**Background**

We supply motors and drives to machine builders, who bolt the motor to their own machines to turn screws, belt pulleys and reducers through clamping hubs. We need a brushless servo motor with a built-in holding brake and speed feedback, for the drives we already sell. Expected volume is 3,000 a year.

**Goals**

- Rated torque 4 N m at 10 A, peak 12 N m at 30 A, top speed 6000 rpm.
- The brake holds 4 N m whenever its 24 V supply is off, and draws no more than 1 A.
- Bearing life of at least 15,000 h at a mean speed of 2000 rpm, with 400 N sideways at the middle of the shaft end.
- Connectors, brake and feedback can be exchanged in the field without cutting a wire.

**Constraints**

- Spigot and bolt circle to IEC 72 FF115: spigot 95 j6 by 3 mm, four 9 mm holes for M8 on a 115 mm circle, bolts put in from the motor's side. Shaft end 14 k6 by 30 mm, plain, with an M5 centre thread.
- The drive switches block currents through three phases from a 310 V link. It reads three 5 V rotor position signals, a three-phase speed voltage of 2.8 V per 1000 rpm (phase to star) and a winding temperature signal.
- Existing cables: power plug MIL-DTL-5015, shell 22, arrangement 22-28; signal plug M23, 12 contacts. Both cables leave toward the machine.
- Behind the mounting face, no longer than 340 mm. No more than 120 mm from the shaft's axis on the connector side and 60 mm on the other three. Mass up to 11 kg.
- Coolant splash and brief immersion: IP67 with plugs or caps fitted.
- Still air only; no fan or coolant supply can be counted on.

The designer's answer:

**Fitting 4 N m between the mounting bolts**

At 4 N m and 6000 rpm the motor gives 4 × 628 = 2.5 kW. Torque goes with bore squared times length, so I can build short and fat or long and slim. The M8 bolts settle it. They sit 57.5 mm from the axis and go in from behind, and with 16 mm washers they leave a radius of 49.5 mm. A 60 mm bore would shorten the stack from 140 to about 82 mm, but in proportion its stator would be 107 mm across and, in its housing, block the bolts' way in. I take the slim one: stator 82 mm, bore 46 mm, stack 140 mm.

Eighteen slots and six poles give full-pitch coils over three slots. Nine coils of 15 turns in star put 180 conductors in series through two phases. Allowing 0.7 T in the gap for leakage, skew and warm magnets, the constant is 180 × 0.7 × 0.14 × 0.0226 = 0.40 N m/A. At low speed that comes to 4 N m at 10 A, with nothing to spare for friction or a weaker field. At 6000 rpm the back EMF is 0.4 × 628 = 251 V warm, and I estimate 272 V cold, so the 310 V link still drives current.

The motor needs 840,000 stator sheets a year, which pays for a progressive die. They are 0.5 mm M400-50A with bonding varnish. At 300 Hz I estimate 165 W of iron loss, which the body must shed to still air. It also drags on the shaft with 165 / 628 = 0.26 N m, which leaves 3.7 N m at 10 A and 6000 rpm.

So the middle of the body is a finned 6063 extrusion, 98 mm square and 215 mm long. A die-cast tube, cored from one end with 1° of draft, would carry 3.8 mm a side to bore away. In iron this piece would weigh about 5.3 kg instead of 2 and put the motor over 11 kg. The deep grooves lie off the middle of each face, where the square is thicker than the round bore needs, so 6 mm of depth still leaves 6.8 mm over the stator.

The housing is shrunk on with 0.09 mm. Aluminium outgrows steel by about 11.5 × 10⁻⁶ per kelvin, so the grip is gone after 0.09 / (82 × 11.5 × 10⁻⁶) = 95 K, near 115 °C. An M5 dog-point screw therefore stands in a notch of the stack. At 12 N m it takes about 300 N, or 31 MPa in its 3.5 mm point. A second screw stops the stack from walking forward.

**A rotor for 6000 rpm**

Thirty Sm2Co17 arcs, chosen for heat, sit on five sintered cores. Cogging repeats every 20° with 18 slots and six poles, so each core is turned 4° from the last. Every core has five keyways and all go on one key, so one tool makes them all. A 12.3 g magnet pulls outward with 0.0123 × 0.0207 × 628² = 100 N. A 0.3 mm glass bandage takes this at about 12 MPa and leaves a 0.5 mm air gap.

The shaft is 42CrMo4, so that its seal track can be hardened. Bearing centres are 212.5 mm apart and the side load acts 33 mm ahead of the front one, which carries 400 × 245.5 / 212.5 = 462 N, or 472 N with half the rotor's weight. A 6003, rated at 6.37 kN, lasts (6370 / 472)³ = 2,460 million turns, about 20,000 h at 2000 rpm. A 40 mm bearing would cut into the three clearance holes on the 43 mm circle round it, and the life doesn't call for it. Bending stays below 30 MPa, or 90 with the circlip groove's notch, against a fatigue strength of some 450. The front bearing is clamped. The rear 6202 slides in its seat against an 89 N wave spring, so the shaft can grow.

**Holding with the power off**

A brake in front of the rotor would shorten the run to the load, but changing it would mean drawing the rotor. I put it behind the rear bearing, with the feedback behind it, so both come out under the rear cover. A permanent-magnet brake is compact, but its release current has an upper limit as well as a lower one. Springs with a plain electromagnet are simpler to supply.

Six springs of 1 mm wire have a rate of 11.6 N/mm each and are pressed 4.45 mm, so together they give 310 N. On two faces at 27.6 mm radius, with a friction of 0.3, they hold 2 × 0.3 × 310 × 0.0276 = 5.1 N m. The phenolic disc must keep that friction when hot.

The gap is 0.2 to 0.3 mm, set by sorted spacers. I estimate a hot pull of 550 N at 0.3 mm but only 370 N at 0.4, so the unit is changed there. The magnet lies on the hub and three bosses of the bearing wall, which take the coil's 17 W away from the feedback. The disc slides on a hexagon with 0.06 mm of play, which costs half a degree of backlash.

The tachogenerator has 450 turns a phase on an 8 mm stack. At 0.32 T it gives 900 × 0.32 × 0.008 × 1.23 = 2.8 V at 1000 rpm. Three Hall latches stand beside the same magnet, where it overhangs the stack. The unit turns under three clamps for timing.

**Castings, water and wires**

Flange, cover and elbows are die-cast in A380. The rear housing has heavy corners under its connector pad, so it is gravity-cast in A356. Brake plates and the bearing retainer are laser-cut, and hubs and spacers turned, since 3,000 a year doesn't pay for dies there.

The shaft seal's main lip faces outward, so that water presses it on. A flinger stands before it. O-rings close both ends of the extrusion, and flat FKM gaskets lie under cover and elbows, where metal stops set their squeeze at a fifth. The three hub screws pass through the wet wall, so each has a bonded seal; the two stator screws go in with thread sealant.

The power plug carries three phases, two brake leads and earth, whose pin is 1.5 mm longer so that it makes first. The signal plug uses eleven contacts, two of them for thermistors in the winding. Phase leads run through an edged window in the bearing wall. Each elbow is wired on the bench, and its leads end in keyed plugs or the earth lug.

Assembly starts with the wound stator in its housing. The rotor, already carrying both bearings and the flange, is guided in from the front. Then come the rear housing, the bench-tested brake, the feedback, elbows and cover, and last the shaft seal, flinger and caps. Service runs back from the cover.

**What the brief gets**

- 4 N m at 10 A: calculated at 4.0 at low speed, without margin, and missed at 6000 rpm, with 3.7; to be tested, above all for temperature in still air at 6000 rpm. There iron, copper and brake lose about 165 + 78 + 17 = 260 W through 0.13 m² of skin, measured over the fins. At 15 W/m²K it runs 133 K over the room, and the thermistors trip at 155 °C. Unless the flange draws enough heat away, this is a miss: it needs lower-loss sheets, or the buyer must agree to less continuous torque. Before the stator is released, the buyer must agree to the current that the test shows, about 4.26 / 0.4 = 10.7 A at 6000 rpm. More turns won't do: with 16 a coil the torque there has no margin, and with 17 the cold back EMF is 272 × 17 / 15 = 308 V.
- 12 N m at 30 A: 0.4 × 30 = 12.0 at low speed, before saturation, and missed at 6000 rpm, with 11.7; the buyer's answer must cover this current too. 6000 rpm on 310 V: 38 V over the cold back EMF. Both to be tested.
- Brake: 5.1 N m new and 5.0 at a 0.4 mm gap by calculation, against 4; hot friction and release to be tested. Current met, 0.7 A of 1 A allowed.
- Bearing life: met for fatigue by calculation, 20,000 h against 15,000. At a steady 6000 rpm it falls to about 7,000 h. Grease life at running temperature is still to be worked out.
- Exchange without cutting wires: met. The tachogenerator sits on the brake, so a new brake, like a new tachogenerator, means timing it again.
- Flange and shaft end: sizes met (95 × 3, 9 on 115, 14 × 30, M5); j6 and k6 must go on the drawings. Connector threads and cable direction: met (1 3/8-18 UNEF, M23 × 1, forward); bores, pin circles and insert depths must be checked against the plug maker's drawings before dies are cut.
- Position and temperature signals: provided. Speed voltage: to be tested.
- Size: met, with 305 mm behind the face (limit 340), 106 mm on the connector side (120) and 51 mm elsewhere (60), over the cap cords.
- Mass: estimated at 10 kg, limit 11; to be weighed.
- IP67: to be tested.
- 3,000 a year: the processes suit it; not costed.

design.py (build123d, millimetres) builds the pieces and their assembly, and ends with product, the parts list, where each made piece names the folder of its shop programs. Its other words: bodies: what moves as one, the first standing still; joins: how the copies of a body hold; joints: a tree, each at 0 in the pose drawn; after: joints that move first; stops: copies that meet at the end of a range; springs: their two ends; cables: drawn only; order: each copy with the way it comes from, and how far; show: about six seconds of the product at work; stands: false if it is held, hung or bolted down; mounted: what a wall, door or bench holds; carries: the load of its use; yearly: how many are made in a year; spec: the ratings, loads, sizes and flows of such a product; drives: what moves each axis; tools: tool points with their payload. Part 1 of 3:

FILE: design.py
"""Brushless servo motor, 4 N m, 6000 rpm, with holding brake and brushless tachogenerator.

Pieces on the shaft's axis are drawn with z along it, toward the rear, and y up.
Their angles count from +x, the signal side, over the top. Names ending in _X are
distances behind the mounting face.
"""

from functools import cache
from math import atan2, cos, degrees, hypot, radians, sin, sqrt, tan

from build123d import *


# ---- Fasteners: pitch, clearance hole, socket head (diameter, key), pan head (diameter, height)
PITCH = {2.5: 0.45, 3: 0.5, 4: 0.7, 5: 0.8}
CLEAR = {2.5: 2.7, 3: 3.4, 4: 4.5}
SOCKET_HEAD = {3: (5.5, 2.5), 4: (7, 3)}
PAN_HEAD = {2.5: (5, 2.1), 3: (5.6, 2.4), 4: (8, 3.1)}
DRILL_POINT = 140
LEAD = 0.5  # lead-in chamfer of seats and spigots
STOCK, REAR_STOCK = 0.5, 1.2  # on machined faces of die castings, and of the gravity-cast rear housing
FLANGE_DRAFT, REAR_DRAFT, ELBOW_DRAFT = 1.25, 0.7, 1  # outer walls lean
REGISTER_PLAY, PILOT_PLAY, SLIDING_FIT, GLUE = 0.08, 0.03, 0.02, 0.05
GASKET, GASKET_FITTED = 1, 0.8
ORING_CORD, ORING_DEPTH, ORING_WIDTH = 2, 1.55, 2.7
SERRATED = {3: (3.2, 6, 0.4), 4: (4.3, 8, 0.5)}  # DIN 6798 A: bore, outside, thickness

# ---- Front flange: spigot and bolt circle of IEC 72 FF115, holes for M8
FLANGE_SIDE, FLANGE_T, FLANGE_R = 100, 15, 9.5
AXIS_Z = FLANGE_SIDE / 2
SPIGOT_D, SPIGOT_H = 95, 3
MOUNT_PCD, MOUNT_HOLE = 115, 9
RECESS_D, RECESS_FLOOR, CORE_DRAFT = 83, 20, 2
HUB_D, HUB_FACE, LOBE_D, RIB_T, PAD_D = 40.5, 1, 16, 3, 7
HUB_FOOT_D, HUB_FOOT_H = 56, 1.5  # the hub runs out into the floor in a flat cone
HUB_SCREW_PCD, HUB_SCREW_SEAT, HUB_SCREW_BORE = 43, 7, 8
HUB_SEAL = (4.5, 7, 1)  # bonded seal under each head: bore, outside, thickness
THREE, BETWEEN = (90, 210, 330), (30, 150, 270)
NOTCH_W, NOTCH_DEPTH = 10.5, 7
TIE_ALONG, TIE_OUT = 29.5, 44.5  # M4 screws into the housing
TIE_THREAD = 14
FRONT_REGISTER_D = 86
SAVER, SAVER_DEPTH, CORED_LEAD = (88, 94.5), 10, 13  # cored out behind the plate and the lobes
SEAL_D, SEAL_W, SEAL_X = 32, 7, 3
BEARING_D, ABUTMENT_D = 35, 29  # 6003 and 6202
FRONT_BEARING_W, REAR_BEARING_W = 10, 11
FRONT_BEARING_X, BEARING_NIP = 13, 0.15  # the ring stands proud of its seat, so the retainer grips it
RETAINER_X = FRONT_BEARING_X + FRONT_BEARING_W
FLANGE_END = RETAINER_X - BEARING_NIP
RETAINER_D, RETAINER_BORE, RETAINER_T = 53, 30, 5
FLINGER_D, FLINGER_T = 29, 1
FLINGER_HUB_D, FLINGER_L = 22, 2.8  # a puller's claws go in behind the rim

# ---- Finned housing
HOUSING_SIDE, HOUSING_L, PROFILE_R = 98, 215, 0.5
HALF = HOUSING_SIDE / 2
GROOVES = ((13, 16.5, 1.2), (20.5, 24.5, 6))  # from, to, depth
BAND_EDGE = 34
CORNER_FINS = ((BAND_EDGE, 43.5), (35.6, 43.5), (37.9, HALF), (39.9, 48.3), (37.3, 41.3), (38.9, 40.4), (44.1, 45.6))
RELIEF_L, RELIEF_D = 48, 16.5  # round each mounting bolt, wide enough for its washer
EXTRUDED_BORE, REAR_REGISTER_D, REAR_REGISTER_L, ORING_FROM = 79, 80, 5, 2
SHRINK_FIT, ENTRY_PLAY = 0.09, 0.4  # it centres the stack; above 115 C it is gone, and the two stator screws hold
STATOR_SCREW_L, DOG_D, DOG_L, STOP_ASIDE = 10, 3.5, 2.5, 8  # from below: one keys the stack, one stands ahead of it
DOWEL_AT, DOWEL_D, DOWEL_L, DOWEL_DEPTH, DOWEL_PLAY = (36.5, 36.5), 3, 10, 6, 0.2

# ---- Rear housing and cover
REAR_X = FLANGE_T + HOUSING_L
REAR_SIDE, REAR_CORNER, REAR_EDGE_R = 98.5, 38, 3
COVER_X, COVER_H, COVER_EDGE_R = 298, 7, 2
REAR_L = COVER_X - REAR_X - GASKET_FITTED
CHANNEL_W, CHANNEL_FROM, CHANNEL_DRAFT = 10.5, 12, 1
COVER_SCREW_PCD, COVER_SEAT, COVER_NOTCH_W = 108, 2.5, 9
COVER_WALL, COVER_THREAD = 3, 10
COVER_STOP_D, COVER_STOP_PLAY = 7, 0.4  # under each screw the cover stands on the housing, through its gasket
ROOM = ((45, 17), (33, 27), (32, 45))  # a quarter of the room's mouth
ROOM_R, ROOM_DRAFT, ROOM_FLOOR = 4, 1.2, 4
LIP_H, LIP_T, LIP_PLAY = 2, 1.7, 0.6
DISH_D, WEB_T, REAR_HUB_D, BOSS_D = 73, 3.5, 42, 10
WINDOW_R, WINDOW_W, WINDOW_ARC, WINDOW_ANGLES = 30, 11, 30, (50, 130)
EDGING_T, EDGING_LIP = 0.8, 0.6
PAD_W, PAD_FROM, PAD_TO, PAD_TOP, PAD_R, PAD_DRAFT = 93, 3.5, 51, 59, 3, 1.5
PAD_WELL_FLOOR, PAD_THREAD = 42, 8.5
LEDGE_FROM, LEDGE_DOWN, LEDGE_T = 2.8, 7, 9  # behind the middle of the power well, for the phase socket and the earth lug
EAR_AT, EARTH_AT, EARTH_BOSS_D, EARTH_BOSS_H = (6.5, -1), (8.5, 8.5), 9, 1
REAR_BEARING_X = REAR_X - REAR_REGISTER_L
WAVE_SPRING_H, WAVES = 2, 4

# ---- Connector elbows. Power: MIL-DTL-5015 shell 22, 1 3/8-18 UNEF, seven contacts of size 12. Signal: M23 x 1, twelve contacts of 1
FOOT_Z, FOOT_T = AXIS_Z + PAD_TOP, 5
POWER = dict(x=256.5, y=-20.5, foot_l=44.5, foot_w=44.5, holes=35, width=43, back=21.5, height=47, bevel=9.5, nose=13.5, scallop_r=4,
             mouth_z=27, mouth=52, collar=24.5, relief=3, thread_d=34.93, pitch=25.4 / 18, bore=30.1, seat=29, passage=22, well=35, gasket=41.5,
             cap_d=40.5, cap_l=23.5, cap_ribbed=10.5, ribs=56)
SIGNAL = dict(x=255.5, y=25, foot_l=38, foot_w=36.5, holes=27, width=33, back=17, height=38, bevel=8.5, nose=9.5, scallop_r=4,
              mouth_z=24, mouth=50.5, collar=22.5, relief=2, thread_d=23, pitch=1, bore=19.2, seat=26, passage=14.5, well=24, gasket=32,
              cap_d=29.5, cap_l=29, cap_ribbed=14.5, ribs=44)
# Bores, keys, wells, gaskets, inserts and pins
RELIEF_DEPTH, COLLAR_PROUD = 1, 1
INSERT_L, INSERT_PLAY, BORE_DRAFT, KEY_W, KEY_H, KEY_BACK = 11, 0.2, 0.7, 2.4, 1.2, 2
INSERT_LEDGE, TAIL_ROOM = 1.5, 5
CAP_FLOOR, BUTTON_H = 3, 2
PIN_TAIL, PIN_NOSE, EARTH_PIN_NOSE = 3, 9, 10.5  # earth makes first and breaks last
POWER_PINS = [(7, a) for a in (30, 150, 90, 330, 270, 210)]  # U, V, W, brake, brake, spare: radius, angle
EARTH_PIN = (0, 0)
SIGNAL_PINS = (*((5.4, 10 + 40 * k) for k in range(9)), *((2, a) for a in THREE))
POWER_PIN_D, SIGNAL_PIN_D = 2.4, 1
PIN_BARREL, PIN_COLLAR, PIN_GRIP, COLLAR_T = 0.8, 1.4, 0.06, 1  # barrel and collar are so much wider than the pin
TAIL_SLEEVE_L, TAIL_SLEEVE_T = 5, 0.3
PHASE_SOCKET, PHASE_PLUG, PHASE_PLUG_IN, PHASE_PITCH, PHASE_SOCKET_DOWN = (16, 7, 12), (14.4, 5.4, 12), 7, 5, 12
EAR_L, EAR_T = 8, 2

# ---- Stator: 18 slots, nine coils of 15 turns in star
STATOR_X, STATOR_D, STATOR_BORE, STACK_L, SHEET_T = 57, 82, 46, 140, 0.5
SHEETS = round(STACK_L / SHEET_T)
SLOTS, TOOTH_W, SLOT_FROM, SLOT_TO, SLOT_MOUTH, TIP_H, SLOT_R = 18, 4.2, 25, 35, 2.2, 0.9, 1.5
NOTCHES, NOTCH_D = 6, 2.5  # they line the sheets up
KEY_NOTCH_W, KEY_NOTCH_R = DOG_D + 0.1, 38.5
LINER_T, LINER_CUFF, LINER_SEAM, LINER_SHORT, WEDGE_T = 0.25, 2, 0.05, 0.3, 0.8
COILS, COIL_SPAN, BUNDLE_D, BUNDLE_R, BUNDLE_SWING, COIL_NECK, COIL_RISE = 9, 60, 6, 31.7, 3.3, 2.5, 14.5
TAPE_T, TAPE_SPAN = 0.25, (0.11, 0.35)  # the span in shares of an end turn's length
COIL_TOP = STATOR_X + STACK_L + COIL_NECK + COIL_RISE + BUNDLE_D / 2
LACING_W, LACING_T, LACING_FROM = 6, 0.5, 8
THERMISTOR_D, THERMISTOR_L, THERMISTOR_AT, THERMISTOR_COILS = 2.5, 6, 0.62, (330, 10, 50)  # one in each phase

# ---- Rotor: six poles in five staggered rings
POLES, RINGS, STAGGER = 6, 5, 4
RING_L = STACK_L / RINGS
BANDAGE_D, BANDAGE_T, MAGNET_T, MAGNET_ARC = 45, 0.3, 3, 50
MAGNET_D = BANDAGE_D - 2 * BANDAGE_T
CORE_D = MAGNET_D - 2 * (MAGNET_T + GLUE)
MAGNET_L = RING_L - 0.5
CORE_BORE, CORE_RIB_W, CORE_RIB_H, CORE_PLAY, CORE_KEY_PLAY = 22, 3, 1.5, 0.04, 0.1
PLATE_D, PLATE_T = MAGNET_D - GLUE, 4

# ---- Brake: spring-applied, 24 V, one unit that is gauged and tried on the bench; its magnet lies on the bearing wall, which cools it
BRAKE_X, BRAKE_D, BRAKE_PCD = 241, 78, 69
BODY_L, BODY_BORE, BODY_SPIGOT_L, COIL_GROOVE, COIL_DEPTH = 22, 17, 2, (36, 60), 17
AIR_GAP, ARMATURE_T, ARMATURE_BORE, DISC_T, DISC_D, COUNTERPLATE_T, COUNTERPLATE_BORE = 0.25, 4.8, 20, 4, 60, 4.8, 36
DISC_STOCK, DISC_RECESS_D, DISC_RECESS = 0.4, 50, 0.5  # faced on both sides; it rubs only outside the recesses
POLE_X = BRAKE_X + BODY_L
ARMATURE_X = POLE_X + AIR_GAP
DISC_X = ARMATURE_X + ARMATURE_T
COUNTERPLATE_X = DISC_X + DISC_T
SPRINGS, SPRING_D, SPRING_WIRE, SPRING_POCKET_D, SPRING_POCKET = 6, 6, 1, 6.5, 13.3
SPRING_COILS, SPRING_FREE = 7, 18
SPACER_D, SPACER_PILOT_D, SPACER_BORE, SPACER_PILOT_L, SPACER_PLAY, SPACER_THREAD = 8, 6, 4.2, 2, 0.3, 12.5
BRAKE_HUB_X, BRAKE_HUB_L, BRAKE_NECK_D, BRAKE_NECK_L, DISC_AF, BRAKE_HUB_PLAY = 264, 10, 18, 4.6, 27, 0.06  # half a degree of backlash
LEAD_HOLE_D, LEAD_HOLE_DOWN, LEAD_HOLE_ANGLE, LEAD_SLIT = 5, 6, 105, 3
BUSH_BORE, BUSH_L, BUSH_RIM_D, BUSH_RIM_T = 3.4, 9, 7, 1
BRAKE_SOCKET, BRAKE_PLUG, BRAKE_PLUG_IN, BRAKE_PITCH = (5, 7.5, 11), (3.4, 5.5, 9), 6, 2.5
BRAKE_SOCKET_R, BRAKE_SOCKET_ANGLE, BRAKE_SOCKET_FROM = 42, 120, -4

# ---- Tachogenerator, 2.8 V at 1000 rpm from phase to star, and Hall board
TACHO_X = COUNTERPLATE_X + COUNTERPLATE_T
CUP_D, CUP_L, CUP_PILOT_L, CUP_FLOOR, CUP_HOLE, CUP_ROOM = 55, 20, 2, 2.5, 25, 41
CUP_GROOVE_D, CUP_RIM, CUP_GROOVE_W = 52, 2, 3
CLAMP_PCD, CLAMP_ANGLES, CLAMP_D, CLAMP_H, CLAMP_HEEL = 63, (60, 180, 300), 10, 4, 2
TACHO_D, TACHO_BORE, TACHO_Z, TACHO_SHEETS, TACHO_SHEET_T = 45, 24, 6, 16, 0.5
TACHO_L = TACHO_SHEETS * TACHO_SHEET_T
TACHO_SLOTS, TACHO_TOOTH_W, TACHO_SLOT_FROM, TACHO_SLOT_TO, TACHO_MOUTH = 18, 2, 12.8, 17.5, 0.8  # full-pitch coils and narrow mouths give a flat voltage
TACHO_COIL_FROM, TACHO_COIL_TO, TACHO_COIL_T, TACHO_LINER_T, TACHO_CUFF = 14.5, 18, 2, 0.15, 0.7
TACHO_PIN_R, TACHO_PIN_ANGLES, TACHO_PIN_D, TACHO_PIN_SEAT, TACHO_PIN_COLLAR = 20.3, (140, 160, 180, 200), 0.8, (2, 4), (2.8, 1)
TACHO_DOWEL_D, TACHO_DOWEL_L, TACHO_NOTCH_W, TACHO_NOTCH_R = 2, 6, 2.1, 21
TACHO_HUB_X, TACHO_HUB_L, TACHO_HUB_D, TACHO_COLLAR_D, TACHO_COLLAR_L = 281, 14, 17, 20, 1
TACHO_MAGNET_D, SLEEVE_T, END_WASHER_D, END_WASHER_T = 22.4, 0.3, 14, 2
BOARD_X = TACHO_X + CUP_L
BOARD_BORE, BOARD_T, BOARD_PCD, BOARD_THREAD = 18, 1.6, 50, 6
HALL_R, HALL_ANGLES, HALL_BODY, HALL_DROP = 13, (230, 270, 310), (1.5, 4, 3), 1.8
HALL_PITCH, HALL_LEAD, HALL_HOLE = 1.27, 0.4, 0.75
PLUG_PITCH, SOCKET_ENDS, SOCKET_DEEP, SOCKET_H, PLUG_DEEP, PLUG_OUT, PLUG_H = 1.5, 5.25, 6.1, 2, 6, 2, 1.4  # Molex Pico-Lock
SIGNAL_SOCKET = dict(ways=11, r=19.5, angle=90)
THERMISTOR_SOCKET = dict(ways=2, r=21.5, angle=0)

# ---- Shaft: end 14 k6 x 30, with M5 behind a 60 degree centre
END_D, END_L, END_THREAD = 14, 30, 12.5
SEAL_TRACK, FRONT_JOURNAL, REAR_JOURNAL, BRAKE_SEAT, TACHO_SEAT = 16, 17, 15, 12, 10
TRACK_END, TRACK_LEAD_ANGLE = SEAL_X + SEAL_W + 0.2, 30  # the bearing passes clear over the seal's track
SHAFT_END_X, TAIL_THREAD = TACHO_HUB_X + TACHO_HUB_L - 0.5, 11
CORE_SEAT_END, REAR_JOURNAL_END = STATOR_X + STACK_L + PLATE_T + 1, 238.5
SHAFT_STEPS = (  # diameter, from, to
    (END_D + 0.01, -END_L, 0),
    (SEAL_TRACK, 0, TRACK_END),
    (FRONT_JOURNAL + 0.01, TRACK_END, RETAINER_X),
    (21, RETAINER_X, 45),
    (26, 45, STATOR_X - PLATE_T),
    (CORE_BORE - CORE_PLAY, STATOR_X - PLATE_T, CORE_SEAT_END),
    (20, CORE_SEAT_END, REAR_BEARING_X),
    (REAR_JOURNAL + 0.01, REAR_BEARING_X, REAR_JOURNAL_END),
    (14, REAR_JOURNAL_END, BRAKE_HUB_X),
    (BRAKE_SEAT - 0.02, BRAKE_HUB_X, TACHO_HUB_X),
    (TACHO_SEAT - 0.02, TACHO_HUB_X, SHAFT_END_X),
)
CIRCLIP_T, CIRCLIP_GROOVE_W = 1, 1.1
CIRCLIP_GROOVES = {  # DIN 471: shaft diameter: groove diameter, where the groove begins
    FRONT_JOURNAL: (16.2, FRONT_BEARING_X - CIRCLIP_GROOVE_W),
    REAR_JOURNAL: (14.3, REAR_BEARING_X + REAR_BEARING_W),
    BRAKE_SEAT: (11.5, BRAKE_HUB_X + BRAKE_HUB_L),
}
KEYS = {  # DIN 6885 A: seat diameter: width, depth in the shaft, depth in the hub, middle, length
    CORE_BORE: (4, 2.5, 1.8, STATOR_X + STACK_L / 2, 130),
    BRAKE_SEAT: (4, 2.5, 1.8, BRAKE_HUB_X + BRAKE_HUB_L / 2, 8),
    TACHO_SEAT: (3, 1.8, 1.4, TACHO_HUB_X + 6, 8),
}


# ================================================================ Shared shapes

def polar(r, angle):
    return r * cos(radians(angle)), r * sin(radians(angle))


def circle_of(pcd, angles):
    return [polar(pcd / 2, a) for a in angles]


def slope(angle):
    return tan(radians(angle))


def outline(points, radius=0, plane=Plane.XY):
    """A closed polygon on a plane, its corners rounded."""
    with BuildSketch(plane) as sketch:
        with BuildLine():
            Polyline(*points, close=True)
        make_face()
        if radius:
            fillet(sketch.vertices(), radius)
    return sketch.sketch


def section(points):
    """The half section (radius, z) of a round piece."""
    return outline(points, plane=Plane.XZ)


def ring_section(bore, d, z0, z1, lead=0.0, edge=0.0):
    """The half section of a ring, with chamfers at its bore (lead) and outside (edge)."""
    r, big = bore / 2, d / 2
    points = [(r, z0 + lead), (r + lead, z0), (big - edge, z0), (big, z0 + edge), (big, z1 - edge), (big - edge, z1), (r + lead, z1), (r, z1 - lead)]
    return section(list(dict.fromkeys(points)))


def cone_section(d, z0, z1, draft):
    """The half section of a cast boss or core: d at z0, narrower by the draft at z1."""
    return section([(0, z0), (d / 2, z0), (d / 2 - abs(z1 - z0) * slope(draft), z1), (0, z1)])


def four_ways(quarter):
    """A whole outline from its first quarter, mirrored about both axes."""
    half = [*quarter, *((-x, y) for x, y in reversed(quarter))]
    return [*half, *((-x, -y) for x, y in half)]


def open_slots(places, width, z):
    """Slots that run from (x, y) out through the edge, each at its angle."""
    with BuildSketch(Plane.XY.offset(z)) as sketch:
        with Locations([Location((x, y), angle) * Pos(width, 0) for x, y, angle in places]):
            SlotCenterToCenter(2 * width, width)
    return sketch.sketch


def facing_front(z, places):
    return [Pos(x, y, z) * Rot(180, 0, 0) for x, y in places]


def facing_rear(z, places):
    return [Pos(x, y, z) for x, y in places]


def drill_depth(d, thread):
    """How deep the full diameter of the tap drill goes."""
    return thread + 3 * PITCH[d]


class BlindHole(BasePartObject):
    """A drilled hole along -z that ends in the drill's point; with a thread, d is its major diameter."""

    def __init__(self, d, depth, thread=False, mode=Mode.SUBTRACT):
        r, end = ((d - PITCH[d]) / 2, drill_depth(d, depth)) if thread else (d / 2, depth)
        points = [(0, 0), (d / 2, 0), (d / 2, -depth), (r, -depth), (r, -end), (0, -end - r / slope(DRILL_POINT / 2))]
        super().__init__(Solid.revolve(Face(Wire.make_polygon([(x, 0, z) for x, z in dict.fromkeys(points)])), 360, Axis.Z), mode=mode)


UP = (Align.CENTER, Align.CENTER, Align.MIN)
DOWN = (Align.CENTER, Align.CENTER, Align.MAX)
SIDE_TIES = [(sx * TIE_OUT, sy * TIE_ALONG) for sx in (1, -1) for sy in (1, -1)]
FRONT_TIES = [*SIDE_TIES, *((y, x) for x, y in SIDE_TIES)]
CORNERS = (45, 135, 225, 315)


def tie_slots(ties):
    return [(x, y, 90 * round(degrees(atan2(y, x)) / 90)) for x, y in ties]


# ================================================================ Housings

@cache
def flange_casting():
    front, back, end = -SPIGOT_H - STOCK, FLANGE_T + STOCK, FLANGE_END + STOCK
    with BuildPart() as casting:
        with BuildSketch(Plane.XY.offset(back)):
            RectangleRounded(FLANGE_SIDE, FLANGE_SIDE, FLANGE_R)
        extrude(amount=back + STOCK, dir=(0, 0, -1), taper=FLANGE_DRAFT)
        revolve(cone_section(SPIGOT_D + 2.5 * STOCK, -STOCK, front, 3), Axis.Z)
        revolve(cone_section(FRONT_REGISTER_D + 2.5 * STOCK, back, end, CORE_DRAFT), Axis.Z)
        # Recess, and three pockets between the hub's ribs
        revolve(cone_section(RECESS_D + 0.3, front, HUB_FACE, CORE_DRAFT), Axis.Z, mode=Mode.SUBTRACT)
        with BuildSketch(Plane.XY.offset(HUB_FACE)) as pockets:
            Circle(RECESS_D / 2 - 0.1)
            Circle(HUB_D / 2, mode=Mode.SUBTRACT)
            with Locations(circle_of(HUB_SCREW_PCD, THREE)):
                Circle(LOBE_D / 2, mode=Mode.SUBTRACT)
            with PolarLocations(RECESS_D / 2, 3, BETWEEN[0]):
                Rectangle(RECESS_D - HUB_D + 1, RIB_T, mode=Mode.SUBTRACT)
            with Locations(circle_of(HUB_D, BETWEEN)):
                Circle(PAD_D / 2, mode=Mode.SUBTRACT)
            fillet(pockets.vertices(), 2.2)
        extrude(amount=RECESS_FLOOR - HUB_FACE, taper=CORE_DRAFT, mode=Mode.SUBTRACT)
        fillet(casting.edges().filter_by_position(Axis.Z, RECESS_FLOOR - 0.01, RECESS_FLOOR + 0.01), 1)
        revolve(section([(HUB_D / 2, RECESS_FLOOR - HUB_FOOT_H), (HUB_FOOT_D / 2, RECESS_FLOOR), (HUB_D / 2, RECESS_FLOOR + 0.5)]), Axis.Z)
        # Screw notches and cored holes
        extrude(open_slots(tie_slots(FRONT_TIES), NOTCH_W + 0.3, -STOCK), NOTCH_DEPTH + STOCK, taper=CORE_DRAFT, mode=Mode.SUBTRACT)
        revolve(cone_section(SEAL_D - 2 * STOCK, HUB_FACE, SEAL_X + SEAL_W - STOCK, CORE_DRAFT), Axis.Z, mode=Mode.SUBTRACT)
        revolve(cone_section(BEARING_D - 1.6 * STOCK, end, FRONT_BEARING_X + STOCK, CORE_DRAFT), Axis.Z, mode=Mode.SUBTRACT)
        revolve(cone_section(ABUTMENT_D - 2 * STOCK, end - 9, HUB_FACE, 3), Axis.Z, mode=Mode.SUBTRACT)
        with Locations(facing_rear(back, circle_of(MOUNT_PCD, CORNERS))):
            Cone(MOUNT_HOLE / 2 - 0.3, MOUNT_HOLE / 2 - 1, back + STOCK, align=DOWN, mode=Mode.SUBTRACT)
        with Locations(facing_rear(HUB_FACE, circle_of(HUB_SCREW_PCD, THREE))):
            Cone(HUB_SCREW_BORE / 2 + 0.1, HUB_SCREW_BORE / 2 - 0.25, HUB_SCREW_SEAT - HUB_FACE, align=UP, mode=Mode.SUBTRACT)
        with Locations(facing_rear(end, circle_of(HUB_SCREW_PCD, THREE))):
            Cone(CLEAR[4] / 2 - 0.8, CLEAR[4] / 2 - 0.15, CORED_LEAD, align=DOWN, mode=Mode.SUBTRACT)
        # A ring groove under the housing's end thins the wall round the recess
        inner, outer, floor, lean = SAVER[0] / 2, SAVER[1] / 2, back - SAVER_DEPTH, SAVER_DEPTH * slope(3)
        revolve(section([(inner, back), (inner + lean, floor), (outer - lean, floor), (outer, back)]), Axis.Z, mode=Mode.SUBTRACT)
        fillet(casting.edges().filter_by_position(Axis.Z, floor - 0.01, floor + 0.01), 0.8)
    return casting.part


FLANGE_BORE = [(SEAL_D / 2 + LEAD, HUB_FACE), (SEAL_D / 2, HUB_FACE + LEAD), (SEAL_D / 2, SEAL_X + SEAL_W), (ABUTMENT_D / 2, SEAL_X + SEAL_W),
               (ABUTMENT_D / 2, FRONT_BEARING_X), (BEARING_D / 2, FRONT_BEARING_X), (BEARING_D / 2, FLANGE_END - LEAD), (BEARING_D / 2 + LEAD, FLANGE_END)]
FLANGE_FRONT = [(SPIGOT_D / 2 - LEAD, -SPIGOT_H), (SPIGOT_D / 2, LEAD - SPIGOT_H), (SPIGOT_D / 2, 0)]
FLANGE_BACK = [(FRONT_REGISTER_D / 2 - LEAD, FLANGE_END), ((FRONT_REGISTER_D - REGISTER_PLAY) / 2, FLANGE_END - 3 * LEAD), ((FRONT_REGISTER_D - REGISTER_PLAY) / 2, FLANGE_T)]


def make_front_flange():
    with BuildPart() as flange:
        add(flange_casting())
        turned = [(FLANGE_BORE[0][0], -SPIGOT_H), *FLANGE_FRONT, (FLANGE_SIDE, 0), (FLANGE_SIDE, FLANGE_T), *FLANGE_BACK[::-1], *FLANGE_BORE[::-1]]
        revolve(section(turned), Axis.Z, mode=Mode.INTERSECT)
        with Locations(circle_of(MOUNT_PCD, CORNERS)):
            Hole(MOUNT_HOLE / 2)
        with Locations(*FRONT_TIES, *circle_of(HUB_SCREW_PCD, THREE)):
            Hole(CLEAR[4] / 2)
    return flange.part


def housing_profile():
    """The extruded section: on each face a centre band, two grooves each side and two screw bands; three fins at each corner."""
    eighth = [p for a, b, deep in GROOVES for p in ((a, HALF), (a, HALF - deep), (b, HALF - deep), (b, HALF))]
    eighth += [(BAND_EDGE, HALF), *CORNER_FINS]
    return outline(four_ways([*((y, x) for x, y in eighth), *reversed(eighth)]), PROFILE_R)


SEAT_FROM, SEAT_TO = STATOR_X - FLANGE_T - 2, STATOR_X + STACK_L - FLANGE_T
REGISTER_DEPTH = RETAINER_X - FLANGE_T + 1
HOUSING_BORE = [(FRONT_REGISTER_D / 2 + LEAD, 0), (FRONT_REGISTER_D / 2, LEAD), (FRONT_REGISTER_D / 2, REGISTER_DEPTH), ((STATOR_D + ENTRY_PLAY) / 2, REGISTER_DEPTH + 2),
                ((STATOR_D + ENTRY_PLAY) / 2, SEAT_FROM - 1), ((STATOR_D - SHRINK_FIT) / 2, SEAT_FROM), ((STATOR_D - SHRINK_FIT) / 2, SEAT_TO), (REAR_REGISTER_D / 2, SEAT_TO)]
HOUSING_MOUTH = [(REAR_REGISTER_D / 2 + ORING_WIDTH, HOUSING_L), (REAR_REGISTER_D / 2 + ORING_WIDTH, HOUSING_L - ORING_DEPTH),
                 (REAR_REGISTER_D / 2 + 0.3, HOUSING_L - ORING_DEPTH), (REAR_REGISTER_D / 2, HOUSING_L - ORING_DEPTH - 0.3)]
STATOR_SCREWS = ((0, STATOR_X + STACK_L / 2), (STOP_ASIDE, STATOR_X - DOG_D / 2))  # aside, behind the mounting face


def from_below(aside, z, r):
    """A place r under the axis; its z points down."""
    return Pos(aside, -r, z) * Rot(90, 0, 0)


def make_housing():
    with BuildPart() as housing:
        extrude(housing_profile(), HOUSING_L, dir=(0, 0, 1))
        revolve(section([(0, 0), *HOUSING_BORE, *HOUSING_MOUTH[::-1], (0, HOUSING_L)]), Axis.Z, mode=Mode.SUBTRACT)
        revolve(ring_section(STATOR_D, FRONT_REGISTER_D + 2 * ORING_DEPTH, ORING_FROM, ORING_FROM + ORING_WIDTH), Axis.Z, mode=Mode.SUBTRACT)
        # The corner fins are cut back for the mounting bolts
        with BuildSketch():
            with GridLocations(2 * BAND_EDGE + 30, 2 * BAND_EDGE + 30, 2, 2):
                RectangleRounded(30, 30, RELIEF_D / 2)
            with Locations(circle_of(MOUNT_PCD, CORNERS)):
                Circle(RELIEF_D / 2)
        extrude(amount=RELIEF_L, mode=Mode.SUBTRACT)
        with Locations([from_below(aside, x - FLANGE_T, HALF) for aside, x in STATOR_SCREWS]):
            Cylinder(2.5, HALF - KEY_NOTCH_R, align=DOWN, mode=Mode.SUBTRACT)  # M5
        with Locations(*facing_front(0, FRONT_TIES), *facing_rear(HOUSING_L, SIDE_TIES)):
            BlindHole(4, TIE_THREAD, thread=True)
        with Locations(facing_rear(HOUSING_L, [DOWEL_AT])):
            BlindHole(DOWEL_D, DOWEL_DEPTH)
    return housing.part


def rear_outline(z, at=None):
    """The rear housing's outside at z, after its draft."""
    less = (z + STOCK) * slope(REAR_DRAFT)
    half, corner = REAR_SIDE / 2 - less, REAR_CORNER - less * slope(22.5)
    return outline(four_ways([(half, corner), (corner, half)]), REAR_EDGE_R - less, Plane.XY.offset(z if at is None else at))


def room_outline(z, less=0.0):
    with BuildSketch(Plane.XY.offset(z)) as sketch:
        add(outline(four_ways(ROOM), ROOM_R))
        if less:
            offset(amount=-less)
    return sketch.sketch


def window_outline(width, z, angle=0):
    """An arched window for leads in the bearing wall."""
    with BuildSketch(Plane.XY.offset(z)) as sketch:
        SlotArc(Edge.make_circle(WINDOW_R, start_angle=angle - WINDOW_ARC / 2, end_angle=angle + WINDOW_ARC / 2), width)
    return sketch.sketch


def pad_plane(elbow):
    """The middle of an elbow's seat on the pad, z up."""
    return Plane((elbow["y"], PAD_TOP, elbow["x"] - REAR_X), x_dir=(0, 0, 1), z_dir=(0, 1, 0))


def foot_holes(elbow):
    return circle_of(elbow["holes"] * sqrt(2), CORNERS)


def pad_well(elbow):
    """The opening under an elbow."""
    r, depth = elbow["well"] / 2, PAD_TOP - PAD_WELL_FLOOR
    floor = Plane(pad_plane(elbow).offset(-depth).origin, x_dir=(1, 0, 0), z_dir=(0, 1, 0))
    return Solid.make_cone(r - depth * slope(2.5), r + REAR_STOCK * slope(2.5), depth + REAR_STOCK, floor)


def on_ledge(at, up=0.0):
    return pad_plane(POWER).location * Pos(*at, up - LEDGE_DOWN)


def power_well():
    """The opening under the power elbow, less its ledge and the earth boss."""
    with BuildPart() as well:
        add(pad_well(POWER))
        with BuildSketch(Plane(on_ledge((LEDGE_FROM, 0)))):
            Rectangle(POWER["well"], 2 * POWER["well"], align=(Align.MIN, Align.CENTER))
        extrude(amount=-PAD_TOP / 4, taper=-2.5, mode=Mode.SUBTRACT)
        with Locations(on_ledge(EARTH_AT)):
            Cone(EARTH_BOSS_D / 2 + 0.1, EARTH_BOSS_D / 2 - 0.1, EARTH_BOSS_H + REAR_STOCK, align=UP, mode=Mode.SUBTRACT)
    return well.part


WEB_Z = WEB_T - REAR_REGISTER_L
BRAKE_SEAT_Z = BRAKE_X - REAR_X
REAR_SEAT_Z = REAR_BEARING_W + WAVE_SPRING_H - REAR_REGISTER_L


@cache
def rear_casting():
    front, seat, back = -REAR_REGISTER_L - REAR_STOCK, BRAKE_SEAT_Z + REAR_STOCK, REAR_L + REAR_STOCK
    with BuildPart() as casting:
        loft([rear_outline(-REAR_STOCK), rear_outline(back)], ruled=True)
        revolve(cone_section(REAR_REGISTER_D + 2.5 * REAR_STOCK, -REAR_STOCK, front, 3), Axis.Z)
        # Connector pad
        pad_h = PAD_TOP - REAR_CORNER
        spread = pad_h * slope(PAD_DRAFT)
        with BuildSketch(Plane((0, REAR_CORNER, (PAD_FROM + PAD_TO) / 2), x_dir=(0, 0, 1), z_dir=(0, 1, 0))):
            RectangleRounded(PAD_TO - PAD_FROM + 2 * spread, PAD_W + 2 * spread, PAD_R + spread)
        extrude(amount=pad_h + REAR_STOCK, taper=PAD_DRAFT)
        # Screw channels and the room for brake and tachogenerator
        channel_l = back - CHANNEL_FROM
        extrude(open_slots(tie_slots(SIDE_TIES), CHANNEL_W + 2 * channel_l * slope(CHANNEL_DRAFT), back), channel_l, dir=(0, 0, -1), taper=CHANNEL_DRAFT, mode=Mode.SUBTRACT)
        extrude(room_outline(back), back - ROOM_FLOOR, dir=(0, 0, -1), taper=ROOM_DRAFT, mode=Mode.SUBTRACT)
        fillet(casting.edges().filter_by_position(Axis.Z, ROOM_FLOOR - 0.01, ROOM_FLOOR + 0.01), 1.5)
        revolve(cone_section(DISH_D, ROOM_FLOOR, WEB_Z, 4), Axis.Z, mode=Mode.SUBTRACT)
        # Bearing hub, brake bosses on ribs
        revolve(cone_section(REAR_HUB_D + 1, WEB_Z, seat, CORE_DRAFT), Axis.Z)
        fillet(casting.edges().filter_by_position(Axis.Z, WEB_Z - 0.01, WEB_Z + 0.01).sort_by(SortBy.RADIUS)[0], 1.5)
        with Locations(facing_rear(WEB_Z, circle_of(BRAKE_PCD, THREE))):
            Cone(BOSS_D / 2 + 0.5, BOSS_D / 2, seat - WEB_Z, align=UP)
        with BuildSketch(Plane.XY.offset(WEB_Z)):
            with PolarLocations((BRAKE_PCD + REAR_HUB_D) / 4, 3, THREE[0]):
                Rectangle((BRAKE_PCD - REAR_HUB_D) / 2 + 2, RIB_T + 0.5)
        extrude(amount=seat - WEB_Z - 4, taper=CORE_DRAFT)
        # Cored bore, lead windows, and the openings in the pad
        revolve(cone_section(BEARING_D - 2 * REAR_STOCK, front, REAR_SEAT_Z - REAR_STOCK, CORE_DRAFT), Axis.Z, mode=Mode.SUBTRACT)
        revolve(cone_section(ABUTMENT_D - 2 * REAR_STOCK, REAR_SEAT_Z - REAR_STOCK, seat, 4), Axis.Z, mode=Mode.SUBTRACT)
        for angle in WINDOW_ANGLES:
            extrude(window_outline(WINDOW_W + 0.5, front, angle), WEB_Z - front, dir=(0, 0, 1), taper=4, mode=Mode.SUBTRACT)
        add([power_well(), pad_well(SIGNAL)], mode=Mode.SUBTRACT)
    return casting.part


REAR_BORE = [(BEARING_D / 2 + LEAD, -REAR_REGISTER_L), ((BEARING_D + SLIDING_FIT) / 2, LEAD - REAR_REGISTER_L), ((BEARING_D + SLIDING_FIT) / 2, REAR_SEAT_Z),
             (ABUTMENT_D / 2, REAR_SEAT_Z), (ABUTMENT_D / 2, BRAKE_SEAT_Z)]
REAR_FRONT = [(REAR_REGISTER_D / 2 - LEAD, -REAR_REGISTER_L), ((REAR_REGISTER_D - REGISTER_PLAY) / 2, LEAD - REAR_REGISTER_L), ((REAR_REGISTER_D - REGISTER_PLAY) / 2, 0)]
DOWEL_SOCKET = DOWEL_L - DOWEL_DEPTH + 1


def make_rear_housing():
    with BuildPart() as housing:
        add(rear_casting())
        turned = [*REAR_FRONT, (REAR_SIDE, 0), (REAR_SIDE, REAR_L), (ABUTMENT_D / 2, REAR_L), *REAR_BORE[-2::-1]]
        revolve(section(turned), Axis.Z, mode=Mode.INTERSECT)
        split(bisect_by=pad_plane(POWER), keep=Keep.BOTTOM)
        # The brake's seat: hub and bosses in one plane
        with Locations((0, 0, BRAKE_SEAT_Z)):
            Cylinder((BRAKE_PCD + BOSS_D) / 2 + 0.5, REAR_STOCK + 1, align=UP, mode=Mode.SUBTRACT)
        with Locations(facing_rear(BRAKE_SEAT_Z, circle_of(BRAKE_PCD, THREE))):
            Cylinder(2, BRAKE_SEAT_Z + REAR_REGISTER_L, align=DOWN, mode=Mode.SUBTRACT)  # M4 through
        # Each foot stands on the pad, and its gasket lies in a recess
        for elbow in (POWER, SIGNAL):
            with Locations(pad_plane(elbow)):
                Cylinder(elbow["gasket"] / 2, GASKET_FITTED, align=DOWN, mode=Mode.SUBTRACT)
        with Locations(on_ledge(EARTH_AT, EARTH_BOSS_H)):
            Cylinder(EARTH_BOSS_D / 2 + 0.5, REAR_STOCK, align=UP, mode=Mode.SUBTRACT)
            Cylinder(2, LEDGE_T + EARTH_BOSS_H, align=DOWN, mode=Mode.SUBTRACT)  # M4 through
        with Locations(on_ledge(EAR_AT)):
            Cylinder(1.5, LEDGE_T, align=DOWN, mode=Mode.SUBTRACT)  # M3 through
        with Locations(SIDE_TIES):
            Cylinder(CLEAR[4] / 2, CHANNEL_FROM, align=UP, mode=Mode.SUBTRACT)
        with Locations(facing_front(0, [DOWEL_AT])):
            BlindHole(DOWEL_D + DOWEL_PLAY, DOWEL_SOCKET)
        with Locations(facing_rear(REAR_L, circle_of(COVER_SCREW_PCD, CORNERS))):
            BlindHole(4, COVER_THREAD, thread=True)
        with Locations([pad_plane(elbow).location * Pos(*hole) for elbow in (POWER, SIGNAL) for hole in foot_holes(elbow)]):
            BlindHole(3, PAD_THREAD, thread=True)
    return housing.part


@cache
def make_rear_cover():
    with BuildPart() as cover:
        extrude(rear_outline(REAR_L, at=0), COVER_H, dir=(0, 0, 1), taper=CORE_DRAFT)
        fillet(cover.edges().group_by(Axis.Z)[-1], COVER_EDGE_R - 0.2)
        extrude(room_outline(0, LIP_PLAY), LIP_H + GASKET_FITTED, dir=(0, 0, -1), taper=3)
        extrude(room_outline(-LIP_H - GASKET_FITTED, LIP_PLAY + LIP_T), LIP_H + GASKET_FITTED + COVER_H - COVER_WALL, dir=(0, 0, 1), taper=4, mode=Mode.SUBTRACT)
        fillet(cover.edges().filter_by_position(Axis.Z, COVER_H - COVER_WALL - 0.01, COVER_H - COVER_WALL + 0.01), 1)
        notches = [(*polar(COVER_SCREW_PCD / 2, a), a) for a in CORNERS]
        extrude(open_slots(notches, COVER_NOTCH_W, COVER_H), COVER_H - COVER_SEAT, dir=(0, 0, -1), taper=5, mode=Mode.SUBTRACT)
        with Locations(facing_rear(-GASKET_FITTED, circle_of(COVER_SCREW_PCD, CORNERS))):
            Cone(COVER_STOP_D / 2 - 0.05, COVER_STOP_D / 2, GASKET_FITTED, align=UP)
            Cone(CLEAR[4] / 2, CLEAR[4] / 2 + 0.15, COVER_SEAT + GASKET_FITTED, align=UP, mode=Mode.SUBTRACT)
    return cover.part


def make_cover_gasket():
    with BuildPart() as gasket:
        with BuildSketch():
            add(rear_outline(REAR_L, at=0))
            add(room_outline(0), mode=Mode.SUBTRACT)
            with Locations(circle_of(COVER_SCREW_PCD, CORNERS)):
                Circle((COVER_STOP_D + COVER_STOP_PLAY) / 2, mode=Mode.SUBTRACT)
        extrude(amount=GASKET, dir=(0, 0, 1))
    return gasket.part


# ================================================================ Connectors: x along the motor, z up from the foot

def mouth_plane(elbow, ahead=0.0):
    """Square to the mouth's axis, so far ahead of the foot's middle; z points out of the mouth, y up."""
    return Plane((-ahead, 0, elbow["mouth_z"]), x_dir=(0, -1, 0), z_dir=(-1, 0, 0))


def foot_outline(elbow):
    with BuildSketch() as sketch:
        RectangleRounded(elbow["foot_l"], elbow["foot_w"], (elbow["foot_w"] - elbow["holes"]) / 2)
    return sketch.sketch


def elbow_front(elbow):
    """All that lies ahead of the elbow's front face, which leans forward by the draft."""
    nose, top = elbow["foot_l"] / 2, 2 * elbow["height"]
    side = outline([(-nose, -STOCK), (-nose - top * slope(ELBOW_DRAFT), top), (-100, top), (-100, -STOCK)], plane=Plane.XZ.offset(-60))
    return Solid.extrude(side.face(), (0, -120, 0))


def elbow_well(elbow):
    """The room that the core leaves, up from the foot."""
    r, top, bevel = elbow["well"] / 2, elbow["height"] - 3, elbow["bevel"] - 4
    wall = r - (top - bevel) * slope(1.6)
    return Solid.revolve(section([(0, -STOCK), (r, -STOCK), (wall, top - bevel), (wall - bevel, top), (0, top)]).face(), 360, Axis.Z)


def elbow_casting(elbow):
    half, back, top, bevel = elbow["width"] / 2, elbow["back"], elbow["height"], elbow["bevel"]
    lean, nose, front = (top - bevel) * slope(ELBOW_DRAFT), elbow["nose"], elbow["foot_l"] / 2
    neck_l, bore_l = elbow["mouth"] + STOCK - front + 1, elbow["mouth"] + STOCK - elbow["seat"]
    with BuildPart() as neck:
        with Locations(mouth_plane(elbow, front - 1)):
            Cone(elbow["thread_d"] / 2 + COLLAR_PROUD, elbow["thread_d"] / 2 + COLLAR_PROUD - neck_l * slope(ELBOW_DRAFT), neck_l, align=UP)
        add(elbow_front(elbow), mode=Mode.INTERSECT)
    with BuildPart() as casting:
        # The faceted body, with a scallop over each screw
        across = [(half + 0.3, 0), (half + 0.3 - lean, top - bevel), (half - bevel, top)]
        extrude(outline([*across, *((-y, z) for y, z in reversed(across))], plane=Plane.YZ), 2 * front, both=True)
        extrude(outline([(-front - 5, 0), (back + 0.3, 0), (back + 0.3 - lean, top - bevel), (back - bevel, top), (-front - 5, top)], plane=Plane.XZ), 2 * half, both=True, mode=Mode.INTERSECT)
        fillet([e for e in casting.edges() if e.center().Z > 1 and e.center().X > -front - 4], 1)
        with BuildSketch(Plane.XY.offset(top + 1)):
            with GridLocations(2 * nose + 39, 2 * nose + 39, 2, 2):
                RectangleRounded(40, 40, elbow["scallop_r"] + 0.7)
        extrude(amount=top + 1, dir=(0, 0, -1), taper=ELBOW_DRAFT, mode=Mode.SUBTRACT)
        with BuildSketch(Plane.XY.offset(-STOCK)):
            add(foot_outline(elbow))
        extrude(amount=FOOT_T + STOCK, taper=2.5)
        add(elbow_front(elbow), mode=Mode.SUBTRACT)
        add(neck.part)
        # Cores: the well, the mouth with its polarising key, the passage between them, the screw holes
        add(elbow_well(elbow), mode=Mode.SUBTRACT)
        with Locations(mouth_plane(elbow, elbow["seat"])):
            Cone(elbow["bore"] / 2, elbow["bore"] / 2 + bore_l * slope(BORE_DRAFT), bore_l, align=UP, mode=Mode.SUBTRACT)
            room, passage_l = elbow["bore"] / 2 - INSERT_LEDGE, elbow["seat"] - 5
            Cone(room - TAIL_ROOM * slope(1.5), room, TAIL_ROOM, align=DOWN, mode=Mode.SUBTRACT)
            Cone(elbow["passage"] / 2 - passage_l * slope(1.5), elbow["passage"] / 2, passage_l, align=DOWN, mode=Mode.SUBTRACT)
        with BuildSketch(mouth_plane(elbow, elbow["seat"])):
            with Locations((0, elbow["bore"] / 2 - KEY_H)):
                Rectangle(KEY_W, KEY_H + 1, align=(Align.CENTER, Align.MIN))
        extrude(amount=bore_l - STOCK - KEY_BACK, taper=BORE_DRAFT)
        with Locations(facing_rear(FOOT_T, foot_holes(elbow))):
            Cone(CLEAR[3] / 2 - 0.05, CLEAR[3] / 2 + 0.25, FOOT_T + STOCK, align=DOWN, mode=Mode.SUBTRACT)
    return casting.part


def mouth_outside(elbow):
    """(radius, distance ahead) from the mouth back to the collar."""
    r, mouth, collar = elbow["thread_d"] / 2, elbow["mouth"], elbow["collar"]
    edge, thread_end = round(0.7 * elbow["pitch"], 1), collar + elbow["relief"]
    return [(r - edge, mouth), (r, mouth - edge), (r, thread_end), (r - RELIEF_DEPTH, thread_end), (r - RELIEF_DEPTH, collar), (r + 2, collar)]


def mouth_lead_in(elbow):
    r = elbow["bore"] / 2 + (elbow["mouth"] - elbow["seat"]) * slope(BORE_DRAFT)
    return [(r + 0.3, elbow["mouth"]), (r - 0.3, elbow["mouth"] - 0.6)]


def turned_elbow(elbow):
    outside, inside, clear = mouth_outside(elbow), mouth_lead_in(elbow), elbow["mouth"] + 2
    with BuildPart() as piece:
        add(elbow_casting(elbow))
        chips = section([*inside[::-1], *outside, (outside[-1][0], clear), (inside[-1][0], clear)])
        revolve(mouth_plane(elbow) * chips, Axis((0, 0, elbow["mouth_z"]), (1, 0, 0)), mode=Mode.SUBTRACT)
        split(bisect_by=Plane.XY)
    return piece.part


def make_power_elbow():
    return turned_elbow(POWER)


def make_signal_elbow():
    return turned_elbow(SIGNAL)


def foot_gasket(elbow):
    with BuildPart() as gasket:
        with BuildSketch():
            Circle(elbow["gasket"] / 2 - 0.1)
            Circle(elbow["well"] / 2 + 0.5, mode=Mode.SUBTRACT)
        extrude(amount=GASKET)
    return gasket.part


def make_power_gasket():
    return foot_gasket(POWER)


def make_signal_gasket():
    return foot_gasket(SIGNAL)


def contact_insert(elbow, d, pins):
    with BuildPart() as insert:
        Cylinder((elbow["bore"] - INSERT_PLAY) / 2, INSERT_L, align=UP)
        chamfer(insert.edges().filter_by(GeomType.CIRCLE), LEAD)
        with Locations((0, elbow["bore"] / 2)):
            Box(KEY_W + 0.3, 2 * KEY_H + 0.3, INSERT_L, align=UP, mode=Mode.SUBTRACT)  # keyway
        with Locations(facing_rear(INSERT_L, [polar(*p) for p in pins])):
            CounterBoreHole((d + PIN_BARREL - PIN_GRIP) / 2, (d + PIN_COLLAR) / 2, COLLAR_T)
    return insert.part


def make_power_insert():
    return contact_insert(POWER, POWER_PIN_D, [*POWER_PINS, EARTH_PIN])


def make_signal_insert():
    return contact_insert(SIGNAL, SIGNAL_PIN_D, SIGNAL_PINS)

def make_pin(d, nose=PIN_NOSE):
    """Its collar lies flush in the insert and takes the push of the plug."""
    barrel, collar, seat, tip = (d + PIN_BARREL) / 2, (d + PIN_COLLAR) / 2, INSERT_L - COLLAR_T, INSERT_L + nose
    with BuildPart() as pin:
        revolve(section([(0, -PIN_TAIL), (barrel - 0.2, -PIN_TAIL), (barrel, 0.5 - PIN_TAIL), (barrel, seat), (collar, seat), (collar, INSERT_L),
                         (d / 2, INSERT_L), (d / 2, tip - d / 2), (d / 5, tip), (0, tip)]), Axis.Z)
    return pin.part


def make_tail_sleeve():
    bore = POWER_PIN_D + PIN_BARREL - PIN_GRIP
    with BuildPart() as sleeve:
        revolve(ring_section(bore, bore + 2 * TAIL_SLEEVE_T, -TAIL_SLEEVE_L, 0), Axis.Z)
    return sleeve.part


def keyed_body(size, z):
    """A plug's body from z upward; one corner is cut off, so that it goes in one way only."""
    x, y = size[0] / 2, size[1] / 2
    return Solid.extrude(outline([(-x, -y), (x - 1, -y), (x, 1 - y), (x, y), (-x, y)], plane=Plane.XY.offset(z)).face(), (0, 0, size[2]))


PHASE_SCREW_X = (PHASE_SOCKET[0] + EAR_L + 1) / 2


def make_phase_socket():
    """Its ear lies on the ledge of the power well; ear first, it passes a window of the bearing wall."""
    with BuildPart() as socket:
        Box(*PHASE_SOCKET, align=UP)
        with BuildSketch(Plane.XY.offset(PHASE_SOCKET_DOWN - LEDGE_DOWN)):
            Rectangle(PHASE_SOCKET[0] / 2 + EAR_L, PHASE_SOCKET[1], align=(Align.MIN, Align.CENTER))
            with Locations((PHASE_SCREW_X, 0)):
                Circle(CLEAR[3] / 2, mode=Mode.SUBTRACT)
        extrude(amount=EAR_T)
        add(keyed_body(PHASE_PLUG, PHASE_SOCKET[2] - PHASE_PLUG_IN), mode=Mode.SUBTRACT)
    return socket.part


def make_phase_plug():
    with BuildPart() as plug:
        add(keyed_body(PHASE_PLUG, PHASE_SOCKET[2] - PHASE_PLUG_IN))
        with Locations((0, PHASE_PLUG[1] / 2, PHASE_SOCKET[2] + 0.5)):
            Box(4, 3, 3, align=UP)  # latch
    return plug.part


def make_cap(elbow):
    """A ribbed screw cap; z = 0 is the floor that the mouth seals on."""
    r, rim, ribbed = elbow["cap_d"] / 2, CAP_FLOOR - elbow["cap_l"], CAP_FLOOR - elbow["cap_ribbed"]
    inner, top = elbow["thread_d"] / 2, CAP_FLOOR + BUTTON_H
    with BuildPart() as cap:
        revolve(section([(0, 0), (inner, 0), (inner, rim), (r - 0.8, rim), (r - 0.35, rim + 0.5), (r - 0.35, ribbed), (r, ribbed), (r, CAP_FLOOR - 0.8), (r - 0.8, CAP_FLOOR),
                         (1.5, CAP_FLOOR), (1.5, top - 1), (3, top - 1), (2.6, top), (0, top)]), Axis.Z)
        with BuildSketch(Plane.XY.offset(ribbed)):
            with PolarLocations(r + 0.25, elbow["ribs"]):
                Circle(0.55)
        extrude(amount=elbow["cap_ribbed"], mode=Mode.SUBTRACT)
    return cap.part


# ================================================================ Stator

def slot_half_width(r, slots=SLOTS, tooth=TOOTH_W):
    """Half a slot's width between parallel-sided teeth."""
    return r * slope(180 / slots) - tooth / 2 / cos(radians(180 / slots))


def slot_outline(start, less=0.0):
    """The winding room of a slot on +x, from start outward, less a lining."""
    end = SLOT_TO - less
    side = [(x, slot_half_width(x) - less / cos(radians(180 / SLOTS))) for x in (start, end)]
    with BuildSketch() as sketch:
        add(outline([*((x, -y) for x, y in side), *reversed(side)]))
        fillet(sketch.vertices().group_by(Axis.X)[-1], SLOT_R - less)
    return sketch.sketch


def slot_punch():
    """A slot with its mouth, which opens into the bore."""
    tip = [(STATOR_BORE / 2 - 1, SLOT_MOUTH / 2), (STATOR_BORE / 2 + TIP_H, SLOT_MOUTH / 2), (SLOT_FROM - 0.5, slot_half_width(SLOT_FROM - 0.5))]
    with BuildSketch() as sketch:
        add(slot_outline(SLOT_FROM - 0.5))
        add(outline([*((x, -y) for x, y in tip), *reversed(tip)]))
    return sketch.sketch


def key_notch(width, floor, angle):
    """A notch in a lamination's rim, down to the radius floor."""
    with BuildSketch() as sketch:
        with PolarLocations(floor, 1, angle):
            RectangleRounded(3, width, 0.3, align=(Align.MIN, Align.CENTER))
    return sketch.sketch


STACKING_NOTCHES = [polar(STATOR_D / 2 + 0.3, 180 / SLOTS + k * 360 / NOTCHES) for k in range(NOTCHES)]
STATOR_NOTCH, TACHO_NOTCH = (KEY_NOTCH_W, KEY_NOTCH_R, 270), (TACHO_NOTCH_W, TACHO_NOTCH_R, 0)


def make_stator_lamination():
    with BuildPart() as sheet:
        with BuildSketch():
            Circle(STATOR_D / 2)
            Circle(STATOR_BORE / 2, mode=Mode.SUBTRACT)
            punch = slot_punch()
            with PolarLocations(0, SLOTS):
                add(punch, mode=Mode.SUBTRACT)
            with Locations(STACKING_NOTCHES):
                Circle(NOTCH_D / 2, mode=Mode.SUBTRACT)
            add(key_notch(*STATOR_NOTCH), mode=Mode.SUBTRACT)
        extrude(amount=SHEET_T)
    return sheet.part


WEDGE_TO = SLOT_FROM - 0.5 + WEDGE_T
FOLD_TO = WEDGE_TO + 2 * LINER_T + LINER_SEAM


def make_slot_liner():
    """After winding, its two edges are folded over each other behind the wedge; the way along their lap is 4 long."""
    lap, free = WEDGE_TO + LINER_T, slot_half_width(WEDGE_TO) - LINER_SHORT
    seam = [(WEDGE_TO - 1, free), (WEDGE_TO - 1, free - LINER_SEAM), (lap, free - LINER_SEAM), (lap, -free), (FOLD_TO + 1, -free),
            (FOLD_TO + 1, LINER_SEAM - free), (lap + LINER_SEAM, LINER_SEAM - free), (lap + LINER_SEAM, free)]
    with BuildPart() as liner:
        with BuildSketch(Plane.XY.offset(-LINER_CUFF)):
            add(slot_outline(WEDGE_TO))
            add(slot_outline(FOLD_TO, LINER_T), mode=Mode.SUBTRACT)
            add(outline(seam), mode=Mode.SUBTRACT)
        extrude(amount=STACK_L + 2 * LINER_CUFF)
    return liner.part


def make_slot_wedge():
    side = [(x, slot_half_width(x)) for x in (WEDGE_TO - WEDGE_T, WEDGE_TO)]
    with BuildPart() as wedge:
        extrude(outline([*((x, -y) for x, y in side), *reversed(side)], plane=Plane.XY.offset(-LINER_CUFF)), STACK_L + 2 * LINER_CUFF, dir=(0, 0, 1))
    return wedge.part


END_TURN = ((-1, 0, 0), (-0.92, 0.42, 0.4), (-0.66, 1, 0.75), (-0.34, 0.75, 0.94))  # shares of half the span, of the swing and of the rise


def end_turn_points(way):
    """An end turn leaves its slot, passes outside one neighbour and inside the other, and enters the third slot on; way is 1 at the rear."""
    shares, z = [*END_TURN, (0, 0, 1), *((-a, -s, h) for a, s, h in reversed(END_TURN))], STACK_L / 2 + way * (STACK_L / 2 + COIL_NECK)
    return [(*polar(BUNDLE_R + s * BUNDLE_SWING, way * a * COIL_SPAN / 2), z + way * h * COIL_RISE) for a, s, h in shares]


@cache
def end_turn(way):
    with BuildLine() as line:
        Spline(*end_turn_points(way), tangents=((0, 0, way), (0, 0, -way)), tangent_scalars=(1, 1))
    return line.edge()


def thermistor_bed():
    """Along the wires of the rear end turn, just under its top; z points out of the winding."""
    along = end_turn(1) % THERMISTOR_AT
    out = Vector(0, 0, 1) - along * along.Z
    return Plane(end_turn(1) @ THERMISTOR_AT, x_dir=along, z_dir=out).offset((BUNDLE_D - THERMISTOR_D) / 2 - 0.5).location


def make_stator_coil():
    with BuildPart() as coil:
        with BuildSketch(Plane.XY.offset(-COIL_NECK)):
            side = slot_outline(FOLD_TO, LINER_T)
            with Locations(Rot(0, 0, -COIL_SPAN / 2), Rot(0, 0, COIL_SPAN / 2)):
                add(side)
        extrude(amount=STACK_L + 2 * COIL_NECK)
        for way in (-1, 1):
            with BuildSketch(Plane(end_turn(way) @ 0, z_dir=(0, 0, way))):
                Circle(BUNDLE_D / 2)
            sweep(path=end_turn(way))
        # The wires are parted for a thermistor; every coil is drawn so
        with BuildSketch(Plane(thermistor_bed() * Rot(0, 90, 0))):
            with Locations((-THERMISTOR_D / 2, 0)):
                SlotCenterToCenter(THERMISTOR_D, THERMISTOR_D + GLUE)
        extrude(amount=(THERMISTOR_L + GLUE) / 2, both=True, mode=Mode.SUBTRACT)
    return coil.part


def make_phase_tape():
    """Wound round an end turn where that crosses the coil of the next phase."""
    path = end_turn(1).trim(*TAPE_SPAN)
    with BuildPart() as tape:
        with BuildSketch(Plane(path @ 0, z_dir=path % 0)):
            Circle((BUNDLE_D + GLUE) / 2 + TAPE_T)
            Circle((BUNDLE_D + GLUE) / 2, mode=Mode.SUBTRACT)
        sweep(path=path)
    return tape.part


def make_lacing():
    d = 2 * (BUNDLE_R + BUNDLE_SWING + TAPE_T) + BUNDLE_D + GLUE
    with BuildPart() as lacing:
        revolve(ring_section(d, d + 2 * LACING_T, 0, LACING_W), Axis.Z)
    return lacing.part


def make_thermistor():
    with BuildPart() as bead:
        Cylinder(THERMISTOR_D / 2, THERMISTOR_L, rotation=(0, 90, 0))
        fillet(bead.edges().filter_by(GeomType.CIRCLE), 0.6)
    return bead.part


def make_stator_screw():
    """A set screw with a dog point; z = 0 is its tip."""
    r, dog = 2.5, DOG_D / 2
    with BuildPart() as screw:
        revolve(section([(0, 0), (dog - 0.3, 0), (dog, 0.3), (dog, DOG_L), (r, DOG_L + r - dog), (r, STATOR_SCREW_L - 0.5), (r - 0.5, STATOR_SCREW_L), (0, STATOR_SCREW_L)]), Axis.Z)
        with BuildSketch(Plane.XY.offset(STATOR_SCREW_L)):
            RegularPolygon(r / 2, 6, major_radius=False)
        extrude(amount=-3, mode=Mode.SUBTRACT)
    return screw.part


# ================================================================ Rotor

def shaft_outline(stock=None):
    """(radius, z) from the output end to the tail, each outer corner chamfered; stock: what stays on some diameters for grinding."""
    points = []
    for k, (d, a, b) in enumerate(SHAFT_STEPS):
        rises, falls = k == 0 or SHAFT_STEPS[k - 1][0] < d, k + 1 == len(SHAFT_STEPS) or SHAFT_STEPS[k + 1][0] < d
        more = (stock or {}).get(d, 0)
        r, edge = d / 2 + more, {0: 0.8, 1: LEAD, 2: 0.6}.get(k, 0.3) + more
        foot = max(r - edge, points[-1][0] if points else 0)
        run = (r - foot) / slope(TRACK_LEAD_ANGLE if d == SEAL_TRACK else 45)
        points += [(foot, a), (r, a + run)] if rises else [(r, a)]
        points += [(r, b - edge), (r - edge, b)] if falls else [(r, b)]
    return list(dict.fromkeys(points))


CENTRE_CONE = 1.3  # the 60 degree centres are so much wider than their thread


def make_shaft():
    with BuildPart() as shaft:
        revolve(section([(0, -END_L), *shaft_outline(), (0, SHAFT_END_X)]), Axis.Z)
        for groove_d, z in CIRCLIP_GROOVES.values():
            revolve(ring_section(groove_d, 20, z, z + CIRCLIP_GROOVE_W), Axis.Z, mode=Mode.SUBTRACT)
        for d, (width, depth, _, z, length) in KEYS.items():
            with BuildSketch(Plane((0, d / 2 - depth, z), x_dir=(0, 0, 1), z_dir=(0, 1, 0))):
                SlotOverall(length, width)
            extrude(amount=depth, mode=Mode.SUBTRACT)
        for place, d, depth in ((facing_front(-END_L, [(0, 0)]), 5, END_THREAD), (facing_rear(SHAFT_END_X, [(0, 0)]), 4, TAIL_THREAD)):
            with Locations(place):
                BlindHole(d, depth, thread=True)
                Cone(0, (d + CENTRE_CONE) / 2, (d + CENTRE_CONE) / 2 / slope(30), align=DOWN, mode=Mode.SUBTRACT)
    return shaft.part
